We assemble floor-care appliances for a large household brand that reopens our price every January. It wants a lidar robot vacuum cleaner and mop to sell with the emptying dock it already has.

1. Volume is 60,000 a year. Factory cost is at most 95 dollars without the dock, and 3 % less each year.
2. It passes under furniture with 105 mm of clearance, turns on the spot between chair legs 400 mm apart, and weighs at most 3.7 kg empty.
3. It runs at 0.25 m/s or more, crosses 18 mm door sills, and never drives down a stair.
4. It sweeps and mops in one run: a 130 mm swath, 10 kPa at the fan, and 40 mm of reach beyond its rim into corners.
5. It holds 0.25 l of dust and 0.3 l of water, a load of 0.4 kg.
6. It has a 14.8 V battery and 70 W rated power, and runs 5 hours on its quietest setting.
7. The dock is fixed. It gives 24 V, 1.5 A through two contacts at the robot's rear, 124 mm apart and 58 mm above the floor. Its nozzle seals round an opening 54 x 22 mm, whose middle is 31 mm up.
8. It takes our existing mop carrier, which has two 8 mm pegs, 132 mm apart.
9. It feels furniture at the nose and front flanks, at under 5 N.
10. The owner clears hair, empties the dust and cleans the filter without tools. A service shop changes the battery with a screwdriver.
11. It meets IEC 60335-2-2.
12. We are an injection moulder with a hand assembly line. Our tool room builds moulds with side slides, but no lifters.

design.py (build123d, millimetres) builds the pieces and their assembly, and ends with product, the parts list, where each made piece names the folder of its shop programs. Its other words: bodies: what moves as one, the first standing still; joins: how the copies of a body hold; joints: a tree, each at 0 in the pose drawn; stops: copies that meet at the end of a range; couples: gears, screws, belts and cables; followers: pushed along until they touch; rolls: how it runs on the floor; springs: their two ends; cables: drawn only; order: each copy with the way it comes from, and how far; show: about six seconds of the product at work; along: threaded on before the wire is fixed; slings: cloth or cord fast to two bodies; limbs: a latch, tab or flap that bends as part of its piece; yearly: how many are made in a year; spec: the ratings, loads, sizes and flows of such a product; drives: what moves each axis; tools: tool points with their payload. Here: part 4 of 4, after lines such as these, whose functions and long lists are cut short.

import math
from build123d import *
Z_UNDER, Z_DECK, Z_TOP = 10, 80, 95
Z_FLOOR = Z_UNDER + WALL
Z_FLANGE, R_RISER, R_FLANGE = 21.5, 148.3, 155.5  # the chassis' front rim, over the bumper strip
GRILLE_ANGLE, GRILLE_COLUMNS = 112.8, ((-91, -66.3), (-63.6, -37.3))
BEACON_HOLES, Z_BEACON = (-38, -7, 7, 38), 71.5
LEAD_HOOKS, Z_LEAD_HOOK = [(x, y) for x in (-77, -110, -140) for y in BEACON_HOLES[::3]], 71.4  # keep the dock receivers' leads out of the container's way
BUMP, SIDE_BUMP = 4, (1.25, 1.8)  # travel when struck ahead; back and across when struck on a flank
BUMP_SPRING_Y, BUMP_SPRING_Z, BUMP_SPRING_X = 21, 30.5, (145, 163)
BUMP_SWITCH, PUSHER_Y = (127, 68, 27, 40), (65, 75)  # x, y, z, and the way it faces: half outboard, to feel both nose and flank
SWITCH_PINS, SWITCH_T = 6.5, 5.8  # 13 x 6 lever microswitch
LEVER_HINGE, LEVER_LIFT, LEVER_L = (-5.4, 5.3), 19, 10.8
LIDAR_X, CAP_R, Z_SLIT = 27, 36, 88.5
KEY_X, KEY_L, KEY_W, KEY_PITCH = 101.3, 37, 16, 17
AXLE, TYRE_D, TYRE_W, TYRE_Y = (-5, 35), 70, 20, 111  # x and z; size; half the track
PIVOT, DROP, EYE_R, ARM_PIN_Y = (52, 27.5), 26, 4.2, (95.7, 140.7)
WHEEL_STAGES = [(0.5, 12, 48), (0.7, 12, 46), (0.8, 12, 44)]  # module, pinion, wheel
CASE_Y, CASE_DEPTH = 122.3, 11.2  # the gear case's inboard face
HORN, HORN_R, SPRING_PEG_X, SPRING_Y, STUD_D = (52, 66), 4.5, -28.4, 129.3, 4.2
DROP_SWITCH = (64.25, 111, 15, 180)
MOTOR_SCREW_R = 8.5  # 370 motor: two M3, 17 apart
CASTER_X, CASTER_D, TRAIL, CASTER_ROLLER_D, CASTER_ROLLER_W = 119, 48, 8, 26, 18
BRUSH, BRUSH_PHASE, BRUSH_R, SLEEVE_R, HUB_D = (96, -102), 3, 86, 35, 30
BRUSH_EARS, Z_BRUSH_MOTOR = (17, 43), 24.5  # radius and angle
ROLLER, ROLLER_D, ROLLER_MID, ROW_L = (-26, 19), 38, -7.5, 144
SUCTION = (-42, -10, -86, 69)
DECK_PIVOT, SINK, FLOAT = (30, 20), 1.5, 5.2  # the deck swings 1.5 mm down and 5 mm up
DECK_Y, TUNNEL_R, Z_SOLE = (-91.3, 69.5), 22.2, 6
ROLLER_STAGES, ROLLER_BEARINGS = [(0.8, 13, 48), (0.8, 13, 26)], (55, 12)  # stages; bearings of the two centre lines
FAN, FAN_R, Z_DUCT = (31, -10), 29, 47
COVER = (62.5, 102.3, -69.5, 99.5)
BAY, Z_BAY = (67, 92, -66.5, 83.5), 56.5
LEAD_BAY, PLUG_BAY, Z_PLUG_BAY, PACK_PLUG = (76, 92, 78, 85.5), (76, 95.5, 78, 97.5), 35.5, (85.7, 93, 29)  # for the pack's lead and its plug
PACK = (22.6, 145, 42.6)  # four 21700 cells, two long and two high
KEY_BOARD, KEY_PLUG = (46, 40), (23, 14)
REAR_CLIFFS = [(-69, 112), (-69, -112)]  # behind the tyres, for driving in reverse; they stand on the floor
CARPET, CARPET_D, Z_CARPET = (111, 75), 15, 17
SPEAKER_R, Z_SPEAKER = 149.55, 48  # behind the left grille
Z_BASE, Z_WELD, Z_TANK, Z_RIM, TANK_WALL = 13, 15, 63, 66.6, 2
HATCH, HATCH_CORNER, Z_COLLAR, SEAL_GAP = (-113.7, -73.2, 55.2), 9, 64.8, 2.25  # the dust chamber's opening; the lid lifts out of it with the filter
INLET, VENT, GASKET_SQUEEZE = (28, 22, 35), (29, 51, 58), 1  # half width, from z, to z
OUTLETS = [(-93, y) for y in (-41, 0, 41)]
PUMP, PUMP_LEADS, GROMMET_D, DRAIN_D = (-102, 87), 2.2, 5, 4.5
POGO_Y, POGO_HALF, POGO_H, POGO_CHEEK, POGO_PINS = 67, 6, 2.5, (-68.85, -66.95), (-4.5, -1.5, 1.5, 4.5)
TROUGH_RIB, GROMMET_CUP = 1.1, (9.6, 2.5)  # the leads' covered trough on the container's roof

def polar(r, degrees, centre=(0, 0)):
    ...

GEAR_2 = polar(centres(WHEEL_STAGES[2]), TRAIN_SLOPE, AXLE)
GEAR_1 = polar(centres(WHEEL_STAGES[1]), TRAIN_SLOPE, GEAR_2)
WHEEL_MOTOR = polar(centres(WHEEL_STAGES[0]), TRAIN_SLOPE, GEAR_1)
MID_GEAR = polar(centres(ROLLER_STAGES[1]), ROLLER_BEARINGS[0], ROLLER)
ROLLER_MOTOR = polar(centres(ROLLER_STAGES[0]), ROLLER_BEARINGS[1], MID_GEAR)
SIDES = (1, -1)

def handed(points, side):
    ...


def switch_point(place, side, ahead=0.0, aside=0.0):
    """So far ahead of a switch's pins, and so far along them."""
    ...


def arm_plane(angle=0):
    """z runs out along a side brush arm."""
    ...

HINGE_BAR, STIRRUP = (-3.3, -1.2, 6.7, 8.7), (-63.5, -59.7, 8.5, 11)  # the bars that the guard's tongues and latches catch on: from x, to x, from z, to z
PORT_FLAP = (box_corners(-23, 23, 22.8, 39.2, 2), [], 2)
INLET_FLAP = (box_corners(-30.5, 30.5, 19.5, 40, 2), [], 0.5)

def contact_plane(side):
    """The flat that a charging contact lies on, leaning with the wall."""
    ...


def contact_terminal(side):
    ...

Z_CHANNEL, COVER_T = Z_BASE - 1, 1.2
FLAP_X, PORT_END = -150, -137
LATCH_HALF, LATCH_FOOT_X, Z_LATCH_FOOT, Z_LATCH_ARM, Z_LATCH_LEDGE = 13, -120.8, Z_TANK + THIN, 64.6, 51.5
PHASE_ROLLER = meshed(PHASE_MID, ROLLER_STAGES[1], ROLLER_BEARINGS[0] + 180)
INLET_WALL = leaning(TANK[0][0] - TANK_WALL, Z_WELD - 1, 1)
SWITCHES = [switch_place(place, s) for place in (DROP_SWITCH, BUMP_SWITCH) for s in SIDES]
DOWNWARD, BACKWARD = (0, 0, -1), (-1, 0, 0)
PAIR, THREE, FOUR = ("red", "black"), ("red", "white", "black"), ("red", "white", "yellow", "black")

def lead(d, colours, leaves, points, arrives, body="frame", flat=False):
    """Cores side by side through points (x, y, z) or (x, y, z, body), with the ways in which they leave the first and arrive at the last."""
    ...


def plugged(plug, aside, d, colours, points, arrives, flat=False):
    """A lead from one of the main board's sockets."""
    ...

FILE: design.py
def to_contact(side, colour, pin, points):
    x, y, z = contact_terminal(side)
    return lead(1.2, [colour], BACKWARD, [(-78, POGO_Y + POGO_PINS[pin], z), *[(*p, z) for p in points], (x + 5, y, z), (x, y, z)], BACKWARD, "container")


def to_switch(plug, aside, place, side, terminals, points):
    """Two cores that part for a switch's common and its normally open terminal."""
    way = (*handed([polar(1, place[3])], side)[0], 0)
    ends = [(*switch_point(place, side, -5, k * 5.08), place[2] + SWITCH_T / 2) for k in terminals]
    return [core for k, end in enumerate(ends) for core in plugged(plug, aside + k * side, 0.9, PAIR[k:k + 1], [(x + k * 1.1, y + k * side * 0.8, z) for x, y, z in points] + [end], way)]


PACK_END, Z_LOOP, Z_HOOKED = (BAY[2] + BAY[3] + PACK[1]) / 2, 71.8, Z_LEAD_HOOK + 0.6
PACK_LOOP = [(PACK_END + 1.4, 25), *[polar(5.3, a, (PACK_END + 6.7, 20.5)) for a in (180, 225, 270, 315)]]
OVER_GROMMET = [polar(3.4, a, (PUMP[0] + 3.4, Z_TANK - GROMMET_CUP[1] + 1)) for a in (90, 120, 150, 180)]
DOCK_WAY = [(72, -87, 68), (20, -86, 70), (-35, -82, 72), (-58, -64, 72)]
BEHIND_HATCH = HATCH[0] - 4.1
hooked = lambda y: [(x, y, Z_HOOKED) for x in (-73, -81, -90, -110, -140, -153)]
CABLES = sum([
    plugged("battery", 0, 1.7, THREE, [(PACK_PLUG[0], 90, 60), (*PACK_PLUG[:2], PACK_PLUG[2] + 12)], DOWNWARD),
    lead(1.7, THREE, (0, 0.5, -1), [(PACK_PLUG[0], y, z) for y, z in ((PACK_END, 52), (PACK_END + 1.4, 46), *PACK_LOOP, (PACK_PLUG[1], PACK_PLUG[2] - 7))], (0, 0, 1)),  # long enough to be plugged in with the pack outside its bay
    *[plugged(f"{side} wheel", 0, 0.9, (*FOUR, "green", "blue"), [(56, s * 70, 58), (51, s * 75, 46), (WHEEL_MOTOR[0], s * 89.1, WHEEL_MOTOR[1] - 8.5, f"{side} arm")], (0, s, 0))
      for s, side in zip(SIDES, ("left", "right"))],
    plugged("roller", 1, 1.4, ["red"], [(52, 50, 58), (38, 32, 47), (15.9, 27.5, 38.8, "deck")], BACKWARD),
    plugged("roller", -1, 1.4, ["black"], [(50, 53, 57), (38, 35, 43), (16, 27, 34.5, "deck"), (-1.7, 27, 35, "deck")], BACKWARD),
    plugged("side brush", -1, 1.2, ["red"], [(108, -88, 68.5), (103, -98, Z_BRUSH_MOTOR + 37)], DOWNWARD),
    plugged("side brush", 1, 1.2, ["black"], [(110, -94, 69.5), (103, -105, Z_BRUSH_MOTOR + 37)], DOWNWARD),
    plugged("blower", 0, 1.5, FOUR, [(58, -46, 54), (58, -39, 40), (*polar(FAN_R, -45, FAN), 29.5)], (-1, 1, -0.3)),
    plugged("lidar", 0, 0.9, FOUR, [(60, 47, 65.5), (61, 55.5, 68.5), (69, 58.5, 71.5), (77, 58.5, Z_LOOP), (108, 58.5, Z_LOOP), (113.5, 53, Z_LOOP), (108, 47.5, Z_LOOP), (70, 49, Z_LOOP), (50, 51, 69), (35.3, 40.7, 64.5)],
            (-1, -1, 0), True),  # this loop and the keys' let the shell be plugged in while it stands open
    plugged("speaker", 0, 0.9, PAIR, [(58, 30, 58), (50, 55, 60), (20, 82, 60), (-40, 90, 58), (-59, 104, 55), (-58, 122, 50), (*polar(SPEAKER_R - 3.5, GRILLE_ANGLE), Z_SPEAKER)], (*polar(1, GRILLE_ANGLE), 0)),
    plugged("keys", 0, 0.6, ["white"] * 6, [(137, 21, 65.5), (133, 34, 69.5), (122, 40.5, 71.5), (114, 41, Z_LOOP), (84, 41, Z_LOOP), (78, 35, Z_LOOP), (84, 29, Z_LOOP), (122, 27, Z_LOOP), (130, 20.5, Z_LOOP),
                                           (KEY_X + KEY_PLUG[0] - 1, KEY_PLUG[1], 71.5)], BACKWARD, True),
    plugged("obstacle", 0, 0.9, FOUR, [(140, 1, 67), (147, 1, 61)], DOWNWARD),
    plugged("left cliff", 0, 0.8, THREE, [(143, 39, 56), (145.6, 40, Z_FLANGE + 12)], DOWNWARD),
    plugged("right cliff", 0, 0.8, THREE, [(141, -22, 66), (145, -39, 55), (145.6, -40, Z_FLANGE + 12)], DOWNWARD),
    plugged("left rear cliff", 0, 0.8, THREE, [(66, 84, 67), (50, 86, 71), (0, 86.5, 71), (-30, 88, 70), (-54, 89.5, 62), (-66, 101, 46), (*REAR_CLIFFS[0], Z_FLOOR + 12)], DOWNWARD),
    plugged("right rear cliff", 0, 0.8, THREE, [(66, -83, 63), (50, -83.5, 62), (0, -83.5, 62), (-30, -86, 60), (-44, -91, 48), (-55, -95, 42.5), (-67, -103, 40.5), (*REAR_CLIFFS[1], Z_FLOOR + 12)], DOWNWARD),
    *[plugged(f"{side} sensors", s * 5, 0.8, THREE, [(x, s * 96, 67), (78, s * 119, 68), (62, s * 136.8, 68), (48, s * 142.5, 56), (42, s * 145.2, Z_FLANGE + 12)], DOWNWARD)
      for s, side, x in ((1, "left", 98), (-1, "right", 85))],
    *[to_switch(f"{side} sensors", s * 2, DROP_SWITCH, s, (0, -s), [(x, s * 87, 63), (x - 9, s * 103, 48), (78, s * 111, 26)]) for s, side, x in ((1, "left", 104), (-1, "right", 87))],
    *[to_switch(f"{side} sensors", -s * 5, BUMP_SWITCH, s, (0, 1), [(x, s * 85, 57), (116, s * 74, 44), (115.5, s * 65, 33.5)]) for s, side, x in ((1, "left", 115), (-1, "right", 103))],
    plugged("left sensors", -1, 0.8, THREE, [(112, 85, 57), (112, 79, Z_CARPET + 9)], DOWNWARD),
    plugged("right sensors", 1, 0.8, THREE, [(89, -96, 70.5), (78, -120, 70.5), (62, -137, 71), (42, -144, 69), (28, -146.6, 58)], (-0.3, 0, -1)),
    plugged("dock", 1.3, 0.8, THREE, [*[(x, y - 3, z) for x, y, z in DOCK_WAY], (-66, -46, 72), *hooked(BEACON_HOLES[0])], BACKWARD, True),
    plugged("dock", -1.3, 0.8, THREE, [*DOCK_WAY[:-1], (-54, -65, 72), (-60.5, -49, 71.6), (-61.5, -39, 68.5), (-62, -20, 68), (-62, 22, 68), (-65, 34, 70.5), *hooked(BEACON_HOLES[-1])], BACKWARD, True),
    plugged("container", 0, 1.2, FOUR, [(86, 89, 69.5), (0, 90, 66), (-32, 82, 65), (-52, POGO_Y + 1, 64.6), (-63, POGO_Y, Z_TANK + POGO_H / 2)], BACKWARD),
    to_contact(1, "red", 0, [(-100, 61.5), (-111, 61), (-116, 59), *[(BEHIND_HATCH, y) for y in (54.5, 50, 0, -50, -55.5)], (-119.5, -60), (-124, -61.8), (-130, -61.8)]),
    to_contact(-1, "black", 1, [(-110, 64), (-130, 62.5)]),
    *[lead(0.9, [colour], BACKWARD, [(-78, POGO_Y + POGO_PINS[pin], 64.3), (-87 + s * 0.6, 74.5 + s * 1.2, 64.4), (PUMP[0] + 9 + s * 0.7, y - 3.5, 64.8), *[(x, y, z) for x, z in OVER_GROMMET], (PUMP[0], y, 59.5), (PUMP[0], y, 48)],
           DOWNWARD, "container") for colour, pin, s, y in zip(PAIR, (3, 2), SIDES, (PUMP[1] + PUMP_LEADS / 2, PUMP[1] - PUMP_LEADS / 2))],
], [])


# ================================================================ the product
def copies(name, *numbers):
    return [f"{name}-{n}" for n in numbers]


def first_of(*names):
    return [f"{name}-1" for name in names]


def made(name, material, finish, **more):
    return {name: {"folder": name.lower().replace(" ", "_"), "material": material, "finish": finish, **more}}


def bought(name, what, material=None, finish=None, grams=None, **more):
    given = {"material": material, "finish": finish, "grams": grams}
    return {name: {"bought": what, **{k: v for k, v in given.items() if v}, **more}}


def motor_threads(r, d):
    return [{"male": False, "d": d, "pitch": PITCH[d], "from": [0, s * r, 0], "to": [0, s * r, -4.5]} for s in SIDES]


def locking_screw(name, d, length, grams):
    thread = {"male": True, "d": d, "pitch": PITCH[d], "from": [0, 0, 0], "to": [0, 0, -length]}
    return bought(name, f"pan head screw M{d} x {length}, ISO 7045, with locking patch", "steel", "zinc steel", grams, threads=[thread])


def hinge(name, on, moves, at, axis, **more):
    return {"name": name, "type": "hinge", "on": on, "moves": moves, "at": list(at), "axis": axis, **more}


def put(names, way=None, travel=0, **more):
    step = {"put": [names] if isinstance(names, str) else names, **more}
    return {**step, "from": list(way), "travel": travel} if way else step


WHITE, BLACK, SMOKED, NATURAL = "#f2f2f2 plastic", "#1c1c1c plastic", "#4a4a4c plastic", "#ece8dc plastic"
ABOVE, BELOW, AHEAD, BEHIND, LEFT, RIGHT, ACROSS, UPRIGHT = (0, 0, 1), (0, 0, -1), (1, 0, 0), (-1, 0, 0), (0, 1, 0), (0, -1, 0), [0, 1, 0], [0, 0, 1]
PITCH = {2.5: 0.45, 3: 0.5}
WHEEL_MOTOR_NAME = "brushed DC motor 370 with Hall encoder, 14.4 V, 5600 rpm, 4 mN m rated, 20 mN m stall, suppressed"
ROLLER_MOTOR_NAME = "brushed DC motor 385, 14.4 V, 9500 rpm, 8 mN m rated, 50 mN m stall, suppressed"
BRUSH_MOTOR_NAME = "gear motor 25 mm with 50:1 spur gearbox, 14.4 V, 180 rpm, 0.03 N m, suppressed"
BLOWER_NAME = "brushless blower motor with impeller and driver, 14.4 V 45 W, 28000 rpm, 10 kPa"
LIDAR_NAME = "360 degree laser scanner with belt motor and optical encoder, 5 V 2 W"
SWITCH_NAME = "snap-action lever switch, case 12.8 x 6.5 x 5.8, 3 A"
POGO_NAME = "spring-pin connector, 4 poles, 2 A"
COUNTERSUNK = dict(what="countersunk thread-forming screw 2.2 x 8", material="steel", finish="zinc steel", grams=0.2,
                   threads=[{"male": True, "d": 2.2, "pitch": -1, "from": [0, 0, -1.2], "to": [0, 0, -8]}])

PIECES = {}

for entry in [
    *[made(n, "PC-ABS V0", WHITE) for n in ("Chassis", "Upper shell", "Battery cover")],  # these enclose the battery and the board
    *[made(n, "PC-ABS", WHITE) for n in ("Top panel", "Turret cap", "Bumper", "Bumper strip")], made("Key pad", "silicone", "#c9c9cb rubber"),
    *[made(n, "FR4", "green") for n in ("Main board", "Key board")],
    *[made(n, "PC", "#0c0c0c plastic") for n in ("Nose window", "Side window")],
    *[made(n, "ABS", BLACK) for n in ("Left wheel hood", "Right wheel hood", "Left gear case", "Right gear case", "Left gear lid", "Right gear lid", "Wheel hub", "Roller deck",
                                      "Roller gear case", "Roller gear lid", "Roller guard", "Duct floor", "Air duct")],
    made("Roller core", "ABS", "#8a8a8c plastic"), made("Service plate", "ABS", "#c4c4c4 plastic"),
    *[made(n, "acetal (POM)", NATURAL) for n in ("Wheel pinion", "Second gear", "Roller pinion", "Roller drive gear")],
    *[made(n, "PA6", NATURAL) for n in ("First gear", "Output gear", "Roller mid gear")],
    *[made(n, "acetal (POM)", BLACK) for n in ("Caster holder", "Idle cap")], made("Container latch", "acetal (POM)", WHITE),
    *[made(n, "PA6", BLACK) for n in ("Caster roller", "Side brush hub")],
    made("Tyre", "TPE", "#262626 rubber"), made("Roller blade", "TPE", "#77777a rubber"), made("Side brush arms", "TPE", "black rubber"),
    *[made(n, "rubber EPDM", "black rubber") for n in ("Guard lip", "Carpet sleeve", "Suction bellows", "Blower mount", "Port flap", "Inlet flap")],
    made("Fill plug", "silicone", "#9a9a9c rubber"),
    *[made(n, "foam", "#141414 foam") for n in ("Blower gasket", "Duct gasket", "Inlet gasket", "Well seal", "Lid seal", "Vent gasket", "Grille foam", "Speaker gasket", "Battery pad", "Filter sponge")],
    *[made(n, "PC", SMOKED) for n in ("Container", "Container base", "Channel cover", "Emptying port", "Container lid", "Trough cover")], made("Filter frame", "ABS", "#6a6a6c plastic"),
    *[made(n, "cold-heading steel C10C", "nickel") for n in ("Wheel axle", "Caster stem")],
    made("Pivot clamp", "galvanised steel DX51D", "zinc steel"), made("Charging contact", "brass C260", "nickel"), made("Counterweight", "mild steel S235", "zinc steel"),
    *[made(n, "stainless steel 304", "stainless steel") for n in ("Wheel spring", "Bumper spring")],
    bought("Wheel motor", WHEEL_MOTOR_NAME, "steel", "zinc steel", 56, threads=motor_threads(MOTOR_SCREW_R, 3)), bought("Wheel motor shaft", WHEEL_MOTOR_NAME, "steel", "steel", 1),
    bought("Roller motor", ROLLER_MOTOR_NAME, "steel", "zinc steel", 75, threads=motor_threads(8, 2.5)), bought("Roller motor shaft", ROLLER_MOTOR_NAME, "steel", "steel", 1.6),
    bought("Side brush motor", BRUSH_MOTOR_NAME, "steel", "zinc steel", 62), bought("Side brush shaft", BRUSH_MOTOR_NAME, "acetal (POM)", BLACK, 1),
    bought("Blower housing", BLOWER_NAME, "PBT-GF30", BLACK, 112), bought("Blower impeller", BLOWER_NAME, "PBT-GF30", NATURAL, 12),
    bought("Lidar base", LIDAR_NAME, "ABS", BLACK, 115), bought("Lidar head", LIDAR_NAME, "ABS", "#0c0c0c plastic", 55),
    bought("Battery", "lithium-ion battery pack 14.8 V 5.1 Ah, 75 Wh, with protection board and thermistor", "PVC", "blue plastic", 315),
    bought("Battery socket", "keyed panel socket, 3 poles at 3.96 mm, 10 A each", "PA6", NATURAL, 1), bought("Battery plug", "keyed wire plug, 3 poles at 3.96 mm, 10 A each", "PA6", NATURAL, 0.8),
    bought("Microswitch", SWITCH_NAME, "pbt", "black plastic", 0.5), bought("Microswitch lever", SWITCH_NAME, "stainless steel 301", "stainless steel", 0.1),
    bought("Cliff sensor", "infrared reflective cliff sensor, 3.3 V", "PC", "#38383a plastic", 2), bought("Carpet sensor", "ultrasonic carpet sensor 15 mm, 3.3 V", "aluminium", "#b0b0b0 paint", 5),
    bought("Obstacle sensor", "twin line-laser obstacle sensor, 3.3 V", "PC", BLACK, 16), bought("Wall sensor", "infrared wall distance sensor, 3.3 V", "PC", BLACK, 4),
    bought("Dock receiver", "infrared receiver 38 kHz, 3.3 V", "epoxy", BLACK, 0.4), bought("Speaker", "mylar voice speaker, 28 mm, 8 ohm, 1 W", "steel", "black paint", 5.5),
    bought("Water pump", "submersible micro metering pump, 5 V 0.5 W", "ABS", NATURAL, 16), bought("Pleated filter", "pleated filter class H13, 95 x 25 x 10", "paper", "white", 6),
    bought("Drain seal", "ORING 4.5x1.5"), bought("Lead grommet", "silicone grommet for a 5 mm hole and two 0.9 leads", "silicone", "#9a9a9c rubber", 0.2),
    bought("Container plug", POGO_NAME, "PBT-GF30", BLACK, 0.8), bought("Container socket", POGO_NAME + ", pin side", "PBT-GF30", BLACK, 0.8),
    bought("Bristle tuft", "nylon bristle tuft 60 mm", "nylon", "#85858a plastic", 0.4, flexible=True), bought("Bristle row", "nylon strip brush 144 x 12", "nylon", "#151515 plastic", 2.5, flexible=True),
    bought("Short tuft", "nylon bristle tuft 9 mm", "nylon", "#151515 plastic", 0.1),
    *[bought(n + side, "BEARING 685") for n in ("Wheel bearing", "Idle bearing") for side in (" inner", " outer")], *[bought("Drive bearing" + side, "BEARING 6801") for side in (" inner", " outer")],
    bought("Gear pin", "ISO2338 2x16"), bought("Roller gear pin", "ISO2338 3x16"), bought("Stem clip", "DIN6799 4"),
    bought("Arm pin", "ISO2338 3x45"), bought("Caster pin", "ISO2338 3x30"), bought("Weight screw", "TAPPING 2.9x22"),
    *[bought(n + " screw", "TAPPING 2.9x9.5") for n in ("Shell", "Hood", "Duct", "Lidar")],
    *[bought(n + " screw", "TAPPING 2.2x6.5") for n in ("Mounting", "Board", "Key", "Latch", "Clamp", "Deck")],
    *[bought(n + " screw", **COUNTERSUNK) for n in ("Strip", "Cover", "Service", "Gear lid", "Roller lid")],
    locking_screw("Wheel motor screw", 3, 5, 0.6), locking_screw("Roller motor screw", 2.5, 6, 0.45),
]:
    PIECES.update(entry)

BODIES = {
    "frame": ["Chassis-1"],
    "bumper": first_of("Bumper", "Bumper strip", "Nose window", "Side window") + copies("Strip screw", *range(1, 8)),
    "caster": first_of("Caster holder", "Caster stem", "Stem clip", "Caster pin"), "caster roller": ["Caster roller-1"],
    "side brush": first_of("Side brush shaft", "Side brush hub", "Side brush arms", "Short tuft") + copies("Bristle tuft", 1, 2, 3),
    "deck": first_of("Roller deck", "Roller gear case", "Roller gear lid", "Roller motor", "Roller gear pin", "Drive bearing outer", "Idle cap", "Idle bearing inner", "Roller guard", "Guard lip")
    + copies("Deck screw", 1, 2, 3) + copies("Roller lid screw", 1, 2, 3) + copies("Roller motor screw", 1, 2),
    "roller": first_of("Roller core", "Roller drive gear", "Drive bearing inner", "Idle bearing outer") + copies("Roller blade", 1, 2) + copies("Bristle row", 1, 2),
    "roller mid gear": ["Roller mid gear-1"], "roller rotor": first_of("Roller motor shaft", "Roller pinion"),
    "lidar head": ["Lidar head-1"], "impeller": ["Blower impeller-1"],
    "container": first_of("Container", "Container base", "Channel cover", "Emptying port", "Port flap", "Filter frame", "Filter sponge", "Pleated filter", "Container lid", "Container latch",
                          "Service plate", "Drain seal", "Fill plug", "Water pump", "Lead grommet", "Container plug", "Well seal", "Lid seal", "Vent gasket", "Inlet flap", "Trough cover")
    + copies("Charging contact", 1, 2) + copies("Latch screw", 1, 2) + copies("Service screw", 1, 2),
}
across = lambda at, y=0: (at[0], y, at[1])
JOINTS = [
    {"name": "bumper", "type": "slide", "on": "frame", "moves": "bumper", "at": [160, 0, Z_FLANGE], "axis": [-1, 0, 0], "range": [0, BUMP]},  # struck on a flank, it also floats 1.8 mm across in its V guides
    {"name": "container", "type": "slide", "on": "frame", "moves": "container", "at": [-100, 0, Z_BASE], "axis": [-1, 0, 0], "range": [0, 110], "comes_out": True, "after": {"latch": 4.5}},
    hinge("caster swivel", "frame", "caster", (CASTER_X, 0, 36), UPRIGHT), hinge("caster roll", "caster", "caster roller", (CASTER_X - TRAIL, 0, CASTER_ROLLER_D / 2), ACROSS),
    hinge("side brush", "frame", "side brush", (*BRUSH, 20), UPRIGHT), hinge("lidar", "frame", "lidar head", (LIDAR_X, 0, 72), UPRIGHT), hinge("fan", "frame", "impeller", (*FAN, 22), UPRIGHT),
    hinge("roller float", "frame", "deck", across(DECK_PIVOT), ACROSS, range=[-SINK, FLOAT], lifted=True, holds_by="load"),  # the floor carries the deck
    hinge("roller", "deck", "roller", across(ROLLER, ROLLER_MID), ACROSS),
    hinge("roller mid gear", "deck", "roller mid gear", across(MID_GEAR, 76), ACROSS), hinge("roller rotor", "deck", "roller rotor", across(ROLLER_MOTOR, 60), ACROSS),
]
STOPS = [{"joint": "bumper", "at": at, "between": [meets, "Chassis-1"]} for at, meets in ((0, "Bumper strip-1"), (BUMP, "Bumper-1"))] + [
    {"joint": "roller float", "at": -SINK, "between": ["Roller deck-1", "Chassis-1"]}, {"joint": "roller float", "at": FLOAT, "between": ["Roller deck-1", "Duct floor-1"]}]
ratio = lambda stage: -stage[2] / stage[1]
COUPLES = [{"follows": "roller mid gear", "drive": "roller", "ratio": ratio(ROLLER_STAGES[1]), "between": ["Roller mid gear-1", "Roller drive gear-1"]},
           {"follows": "roller rotor", "drive": "roller mid gear", "ratio": ratio(ROLLER_STAGES[0]), "between": ["Roller pinion-1", "Roller mid gear-1"]}]
DRIVES = [{"joint": "roller", "by": first_of("Roller motor", "Roller motor shaft"), "rated": 0.05, "peak": 0.2, "speed": 6900},
          {"joint": "side brush", "by": first_of("Side brush motor", "Side brush shaft"), "rated": 0.03, "peak": 0.1, "speed": 1080},
          {"joint": "lidar", "by": first_of("Lidar base", "Lidar head"), "rated": 0.004, "peak": 0.01, "speed": 1980},
          {"joint": "fan", "by": first_of("Blower housing", "Blower impeller"), "rated": 0.011, "peak": 0.02, "speed": 168000}]
SPRINGS = [{"copy": f"Bumper spring-{n}", "from": ["frame", [BUMP_SPRING_X[0], s * BUMP_SPRING_Y, BUMP_SPRING_Z]], "to": ["bumper", [BUMP_SPRING_X[1], s * BUMP_SPRING_Y, BUMP_SPRING_Z]]} for n, s in enumerate(SIDES, 1)]
JOINS = [[f"{a}-1", f"{b}-1", how] for a, b, how in [
    ("Top panel", "Upper shell", "snap"), ("Nose window", "Bumper", "glue"), ("Side window", "Bumper", "glue"), ("Battery pad", "Battery", "glue"),
    ("Battery socket", "Chassis", "snap"), ("Battery plug", "Battery socket", "press"),  # the plug is pulled by hand
    ("Caster stem", "Caster holder", "press"), ("Caster pin", "Caster holder", "snap"), ("Stem clip", "Caster stem", "snap"),
    ("Roller gear pin", "Roller gear case", "press"), ("Drive bearing outer", "Roller gear case", "press"), ("Drive bearing inner", "Roller drive gear", "press"),
    ("Roller pinion", "Roller motor shaft", "press"), ("Idle bearing outer", "Roller core", "press"),
    ("Roller guard", "Roller deck", "snap"), ("Guard lip", "Roller guard", "glue"), ("Suction bellows", "Chassis", "glue"), ("Suction bellows", "Roller deck", "glue"),
    ("Blower mount", "Chassis", "press"), ("Blower housing", "Blower mount", "press"), ("Blower gasket", "Duct floor", "glue"), ("Air duct", "Duct floor", "weld"), ("Duct gasket", "Air duct", "glue"),
    ("Carpet sensor", "Carpet sleeve", "press"), ("Carpet sleeve", "Chassis", "press"), ("Inlet gasket", "Chassis", "glue"),
    ("Speaker", "Chassis", "glue"), ("Speaker gasket", "Chassis", "glue"), ("Grille foam", "Chassis", "glue"),
    ("Side brush hub", "Side brush shaft", "snap"),  # it pulls off by hand, for cleaning
    ("Side brush arms", "Side brush hub", "overmould"), ("Side brush arms", "Short tuft", "overmould"), ("Trough cover", "Container", "glue"), ("Inlet flap", "Container", "glue"),
    ("Well seal", "Filter frame", "glue"), ("Lid seal", "Container lid", "glue"), ("Vent gasket", "Container lid", "glue"),
    ("Lid seal", "Container", "press"), ("Well seal", "Container lid", "press"), ("Filter sponge", "Filter frame", "press"),  # lid, filter and sponge pull out by hand
    ("Container base", "Container", "weld"), ("Channel cover", "Container base", "weld"), ("Emptying port", "Container", "glue"), ("Port flap", "Emptying port", "glue"),
    ("Pleated filter", "Filter frame", "glue"), ("Fill plug", "Container", "press"), ("Lead grommet", "Container", "press"), ("Water pump", "Container base", "glue")]]
JOINS += [[c, to, how] for names, to, how in [
    (copies("Roller blade", 1, 2) + copies("Bristle row", 1, 2), "Roller core-1", "glue"),
    (copies("Cliff sensor", *range(1, 7)) + copies("Microswitch", 1, 2, 3, 4), "Chassis-1", "glue"),
    (copies("Dock receiver", 1, 2), "Upper shell-1", "glue"), (copies("Charging contact", 1, 2), "Container-1", "glue")] for c in names]
JOINS += [["Side brush arms-1", c, "overmould"] for c in copies("Bristle tuft", 1, 2, 3)]
FOLLOWERS, WHEEL_STEPS = [], []

for n, (s, side) in enumerate(zip(SIDES, ("left", "right")), 1):
    hood, case, lid = first_of(*[f"{side.title()} {part}" for part in ("wheel hood", "gear case", "gear lid")])
    one = lambda *names: [f"{name}-{n}" for name in names]
    pair = lambda name: copies(name, 2 * n - 1, 2 * n)
    bearing = lambda k: copies("Wheel bearing outer", k) + copies("Wheel bearing inner", k)
    lid_screws, outboard, inboard = copies("Gear lid screw", 3 * n - 2, 3 * n - 1, 3 * n), (0, s, 0), (0, -s, 0)
    BODIES |= {f"{side} arm": [case, lid, *one("Wheel motor"), *pair("Gear pin"), *pair("Wheel bearing outer"), *pair("Wheel motor screw"), *lid_screws],
               f"{side} wheel": one("Wheel hub", "Tyre", "Wheel axle", "Output gear") + pair("Wheel bearing inner"),
               f"{side} second gear": one("Second gear"), f"{side} first gear": one("First gear"), f"{side} rotor": one("Wheel motor shaft", "Wheel pinion")}
    JOINTS.append(hinge(f"{side} arm", "frame", f"{side} arm", across(PIVOT, s * 118), [0, -1, 0], range=[0, DROP], lifted=True))
    train = [(f"{side} {name}", at, *one(gear)) for name, at, gear in (("wheel", AXLE, "Output gear"), ("second gear", GEAR_2, "Second gear"), ("first gear", GEAR_1, "First gear"), ("rotor", WHEEL_MOTOR, "Wheel pinion"))]
    JOINTS += [hinge(name, f"{side} arm", name, across(at, s * (TYRE_Y if at is AXLE else CASE_Y + 6)), ACROSS) for name, at, _ in train]
    COUPLES += [{"follows": b[0], "drive": a[0], "ratio": ratio(stage), "between": [b[2], a[2]]} for a, b, stage in zip(train, train[1:], WHEEL_STAGES[::-1])]
    STOPS += [{"joint": f"{side} arm", "at": at, "between": [case, hood]} for at in (0, DROP)]
    DRIVES.append({"joint": f"{side} wheel", "by": one("Wheel motor", "Wheel motor shaft"), "rated": 0.17, "peak": 0.6, "speed": 492})
    SPRINGS.append({"copy": f"Wheel spring-{n}", "from": ["frame", [SPRING_PEG_X, s * SPRING_Y, HORN[1]]], "to": [f"{side} arm", [HORN[0] - STUD_D / 2, s * SPRING_Y, HORN[1]]]})
    JOINS += [[c, case, "press"] for c in pair("Gear pin") + pair("Wheel bearing outer")] + [[c, *one("Wheel axle"), "press"] for c in one("Wheel hub", "Output gear") + pair("Wheel bearing inner")]
    JOINS += [[*one("Tyre", "Wheel hub"), "overmould"], [*one("Wheel pinion", "Wheel motor shaft"), "press"]]
    for k, name, pusher in ((n, f"{side} drop switch", case), (n + 2, f"{side} bumper switch", "Bumper-1")):
        BODIES[name] = [f"Microswitch lever-{k}"]
        pivot = Plane(SWITCHES[k - 1] * Pos(*LEVER_HINGE, SWITCH_T / 2))
        JOINTS.append(hinge(name, "frame", name, pivot.origin, [0, 0, -round(pivot.z_dir.Z)], range=[0, LEVER_LIFT - 2]))
        FOLLOWERS.append({"joint": name, "between": [f"Microswitch lever-{k}", pusher], "toward": -1})
    WHEEL_STEPS += [
        {"group": f"{side} tyre", "steps": [put(one("Wheel hub")), put(one("Tyre"), in_place="poured")]},  # injected over the hub in a second mould
        {"group": f"{side} axle", "steps": [put(one("Wheel axle")), put(bearing(2 * n), outboard, 30)]},  # pressed up to the collar by its inner ring, with the axle standing in an anvil
        {"group": f"{side} arm", "steps": [
            put(case), put(f"@{side} axle", inboard, 40),  # a sleeve presses on the outer ring, with the case's floor on the anvil
            put(bearing(2 * n - 1), outboard, 20),  # a flat sleeve presses on both rings, with the axle's free end and the case's boss on a stepped anvil
            put(one("Output gear"), outboard, 20), put(f"@{side} tyre", inboard, 45),  # each is pressed on against an anvil under the axle's other end, so the bearings take none of it
            put(pair("Gear pin"), outboard, 20), put(one("Wheel motor", "Wheel motor shaft"), inboard, 30), put(pair("Wheel motor screw"), outboard, 20), put(one("Wheel pinion"), outboard, 20),
            put(one("First gear"), outboard, 20), put(one("Second gear"), outboard, 20), put(lid, outboard, 15), put(lid_screws, outboard, 15)]},
        {"group": f"{side} wheel module", "steps": [put(hood), put(f"@{side} arm", AHEAD, 130), put(one("Arm pin"), outboard, 45), put(one("Wheel spring"), ABOVE, 20)]},
        put(f"@{side} wheel module", ABOVE, 90), put(copies("Hood screw", 3 * n - 2, 3 * n - 1, 3 * n), ABOVE, 65)]

ORDER = [
    put("Chassis-1"), put(copies("Cliff sensor", *range(1, 7)) + first_of("Carpet sleeve", "Speaker", "Container socket", "Blower mount", "Grille foam", "Speaker gasket"), ABOVE, 60),
    put("Carpet sensor-1", ABOVE, 50), put("Inlet gasket-1", BEHIND, 110), put("Battery socket-1", BELOW, 35),
    *[put([f"Microswitch-{k}", f"Microswitch lever-{k}"], ABOVE, 60) for k in (1, 2, 3, 4)],
    {"group": "caster roller", "steps": [put("Caster roller-1"), put("Caster pin-1", LEFT, 40)]},
    {"group": "caster", "steps": [put("Caster holder-1"), put("Caster stem-1", BELOW, 40), put("@caster roller", BELOW, 30)]},
    put("@caster", BELOW, 50), put("Stem clip-1", path=[[9, 0, 0], [0, 0, 30]]), put("Counterweight-1", ABOVE, 40), put(copies("Weight screw", 1, 2), ABOVE, 40),
    {"group": "roller drive", "steps": [
        put("Roller gear case-1"), put(first_of("Drive bearing outer", "Drive bearing inner"), LEFT, 20), put("Roller gear pin-1", LEFT, 20), put(first_of("Roller motor", "Roller motor shaft"), RIGHT, 20),
        put(copies("Roller motor screw", 1, 2), LEFT, 20), put("Roller pinion-1", LEFT, 15), put("Roller drive gear-1", LEFT, 25), put("Roller mid gear-1", LEFT, 15),
        put("Roller gear lid-1", LEFT, 15), put(copies("Roller lid screw", 1, 2, 3), LEFT, 15)]},
    {"group": "deck", "steps": [put("Roller deck-1"), put("@roller drive", LEFT, 50), put(copies("Deck screw", 1, 2, 3), LEFT, 25), put("Suction bellows-1", BEHIND, 20)]},
    put("@deck", ABOVE, 70), put(copies("Pivot clamp", 1, 2), ABOVE, 50), put(copies("Clamp screw", 1, 2, 3, 4), ABOVE, 50),
    *WHEEL_STEPS,
    put(first_of("Side brush motor", "Side brush shaft"), ABOVE, 70), put(first_of("Obstacle sensor", "Wall sensor"), ABOVE, 40), put(copies("Mounting screw", *range(1, 7)), ABOVE, 55),
    put(first_of("Blower housing", "Blower impeller"), ABOVE, 65),
    {"group": "duct", "steps": [put("Duct floor-1"), put("Air duct-1", ABOVE, 25), put("Blower gasket-1", BELOW, 30), put("Duct gasket-1", BEHIND, 15)]},
    put("@duct", ABOVE, 55), put(copies("Duct screw", 1, 2, 3), ABOVE, 60),
    put("Main board-1", ABOVE, 20), put(copies("Board screw", 1, 2, 3, 4), ABOVE, 20),
    {"group": "shell", "steps": [put("Upper shell-1"), put(first_of("Turret cap", "Key pad") + copies("Dock receiver", 1, 2), BELOW, 80), put(first_of("Lidar base", "Lidar head"), BELOW, 80),
                                 put(copies("Lidar screw", 1, 2, 3, 4), BELOW, 65), put("Key board-1", BELOW, 60), put(copies("Key screw", 1, 2), BELOW, 65)]},
    put("@shell", ABOVE, 70), put(copies("Shell screw", *range(1, 9)), BELOW, 70), put(copies("Bumper spring", 1, 2), AHEAD, 25),
    {"group": "bumper", "steps": [put("Bumper-1"), put("Nose window-1", AHEAD, 15), put("Side window-1", RIGHT, 15)]},
    put("@bumper", AHEAD, 180), put("Bumper strip-1", BELOW, 30), put(copies("Strip screw", *range(1, 8)), BELOW, 30),
    {"group": "battery", "steps": [put("Battery-1"), put("Battery pad-1", ABOVE, 10)]},
    put("Battery plug-1", BELOW, 30), put("@battery", BELOW, 60),
    put("Battery cover-1", BELOW, 20, turn={"at": [COVER[0] + 0.1, 0, Z_UNDER], "axis": ACROSS, "angle": 55}), put(copies("Cover screw", 1, 2, 3, 4), BELOW, 20), put("Top panel-1", ABOVE, 35),
    {"group": "roller", "steps": [put("Roller core-1"), *[put(c, across(polar(1, PHASE_ROLLER - a)), 15) for c, a in (("Roller blade-1", 0), ("Roller blade-2", 180), ("Bristle row-1", 90), ("Bristle row-2", 270))],
                                  put(first_of("Idle bearing outer", "Idle bearing inner"), RIGHT, 12), put("Idle cap-1", RIGHT, 12)]},
    put("@roller", path=[[0, -5.4, 0], [0, 0, -45]]),
    {"group": "guard", "steps": [put("Roller guard-1"), put("Guard lip-1", BELOW, 10)]},
    put("@guard", path=[[-3, 0, -1.4], [0, 0, -25]], turn={"at": [HINGE_BAR[0], 0, HINGE_BAR[3]], "axis": [0, -1, 0], "angle": 25}),
    {"group": "side brush", "steps": [put("Side brush hub-1"), put("Side brush arms-1", in_place="poured"),  # injected round hub and tufts, which lie in the mould
                                      *[put(c, arm_plane(BRUSH_PHASE + a).z_dir, 15) for c, a in zip(copies("Bristle tuft", 1, 2, 3) + ["Short tuft-1"], (0, 120, 240, 180))]]},
    put("@side brush", BELOW, 20),
    {"group": "port", "steps": [put("Emptying port-1"), put("Port flap-1", BEHIND, 25)]},
    {"group": "drain", "steps": [put("Service plate-1"), put("Drain seal-1", ABOVE, 10)]},
    {"group": "base", "steps": [put("Container base-1"), put("Channel cover-1", BELOW, 10), put("Water pump-1", ABOVE, 15), put("@drain", BELOW, 10), put(copies("Service screw", 1, 2), BELOW, 15)]},
    {"group": "filter", "steps": [put("Filter frame-1"), put("Pleated filter-1", ABOVE, 25), put("Well seal-1", ABOVE, 15), put("Filter sponge-1", BELOW, 15)]},
    {"group": "lid", "steps": [put("Container lid-1"), put("Lid seal-1", BELOW, 30), put("Vent gasket-1", AHEAD, 10), put("@filter", BELOW, 20)]},
    {"group": "container", "steps": [
        put("Container-1"), put("Inlet flap-1", path=[[-5, 0, 0], [0, 0, -35]]), put("@port", BEHIND, 40), put("@base", BELOW, 40),
        *[put(f"Charging contact-{n}", contact_plane(s).z_dir, 10) for n, s in enumerate(SIDES, 1)], put(first_of("Container latch", "Container plug", "Fill plug", "Lead grommet"), ABOVE, 35),
        put("Trough cover-1", ABOVE, 15), put(copies("Latch screw", 1, 2), ABOVE, 15), put("@lid", ABOVE, 35)]},
    put("@container", BEHIND, 110),
]

product = {
    "name": "Lidar robot vacuum cleaner and mop",
    "yearly": 60000,
    "pieces": PIECES, "bodies": BODIES, "joins": JOINS, "joints": JOINTS, "stops": STOPS, "couples": COUPLES, "followers": FOLLOWERS, "drives": DRIVES, "springs": SPRINGS,
    "limbs": [{"name": "latch", "of": "Container latch-1", "box": [[-170, -15, 50], [-134, 15, 70]], "at": [-134, 0, Z_LATCH_ARM + 0.8], "axis": [0, -1, 0], "range": [0, 4.5]},
              {"name": "port flap", "of": "Port flap-1", "box": [[-25, 20, -1], [25, 35.5, 3]], "at": [FLAP_X - PORT_FLAP[2], 0, 35.5], "axis": ACROSS, "range": [0, 70]},
              {"name": "inlet flap", "of": "Inlet flap-1", "box": [[-32, 18, -1], [32, INLET[2] + 1, 2]], "at": list(INLET_WALL.from_local_coords((0, INLET[2] + 1, -INLET_FLAP[2]))), "axis": ACROSS, "range": [0, 75]}],
    "slings": [["Suction bellows-1", "frame", "deck"]],  # it folds with the deck, at about 0.8 N for each mm
    "rolls": {"along": [1, 0, 0], "wheels": [["left wheel", "Tyre-1"], ["right wheel", "Tyre-2"], ["caster roll", "Caster roller-1"]]},
    "tools": [{"on": "Container-1", "at": [-110, 0, 35], "payload_kg": 0.4}],  # a full tank and the dust
    #   24 V, 1.5 A    from the dock, by the container's two contacts, the spring-pin connector and a 2 A fuse, to the charger chip (16.8 V, 1 A) and to the 5 V converter
    #   14.8 V, 7.5 A  from the protected pack, by 10 A plugs, an 8 A fuse and a power switch that the start key latches and the controller lets go
    #   5 V, 2 A       step-down converter, fed by pack or dock: scanner, pump, loudspeaker amplifier
    #   3.3 V, 0.8 A   step-down converter: controller, radio, gyro, encoders, sensors, keys
    # Loads and inputs, each by the socket named:
    #   wheel motors, 1 A stalled, and their Hall encoders   DRV8870 bridges, timer inputs   "left wheel", "right wheel", 6 cores
    #   roller motor, held to 2.2 A                          DRV8870 bridge, read shunt      "roller", 2 leads
    #   side brush motor, 0.6 A stalled                      MOSFET, read shunt, 0.2 A fuse  "side brush", 2 leads
    #   blower, 3.1 A, with its own driver                   PWM out, tacho in               "blower", 4 cores
    #   scanner and its belt motor                           UART, PWM out                   "lidar", 4 cores
    #   obstacle sensor                                      UART                            "obstacle", 4 cores
    #   cliff, wall and carpet sensors                       analogue inputs                 "left cliff", "right cliff", "left rear cliff", "right rear cliff", "left sensors", "right sensors", 3 cores each
    #   bumper and wheel-drop switches                       inputs that stop the drives     "left sensors", "right sensors", 2 cores each
    #   dock receivers                                       timer inputs                    "dock", 3 cores each
    #   pump and charging contacts                           fused high-side switch; charger "container", 4 cores
    #   start/stop and home keys, two lamps                  inputs that stop the drives     "keys", 6 cores
    #   loudspeaker                                          bridge amplifier                "speaker", 2 cores
    "cables": CABLES,
    "order": ORDER,
    "show": [{"move": {"roll": 300, "roller": 2160, "side brush": 720, "lidar": 1080, "fan": 3600}, "seconds": 2.5, "steady": True},
             {"move": {"roll": 304, "bumper": BUMP, "roller float": 3, "roller": 2520, "side brush": 840, "lidar": 1260, "fan": 4200}, "seconds": 0.5},
             {"move": {"roll": 100, "bumper": 0, "roller float": 0, "caster swivel": 180, "roller": 3960, "side brush": 1440, "lidar": 2160, "fan": 7200}, "seconds": 2},
             {"move": {"latch": 4.5}, "seconds": 0.3}, {"move": {"container": 90}, "seconds": 1}],
    "spec": {"size": [None, None, Z_TOP], "grams": 3300, "volts": 14.8, "watts": 70, "run_hours": 5,
             "flows": [{"of": "air", "bar": 0.1, "in": [SUCTION[0] + 3, 0, Z_SOLE], "out": [-125, 0, 28], "bore": 8, "open": {"inlet flap": 75}},  # floor to dust chamber
                       {"of": "air", "bar": 0.1, "in": [-90, 0, 57], "out": [-62, -135, 58], "bore": 3},  # filter, through the impeller, to the grille
                       {"of": "water", "bar": 0.1, "in": [-120, 85, 25], "out": [*OUTLETS[1], Z_CHANNEL - COVER_T / 2], "bore": 0.6}]},  # tank, through pump and channel, to an outlet
}
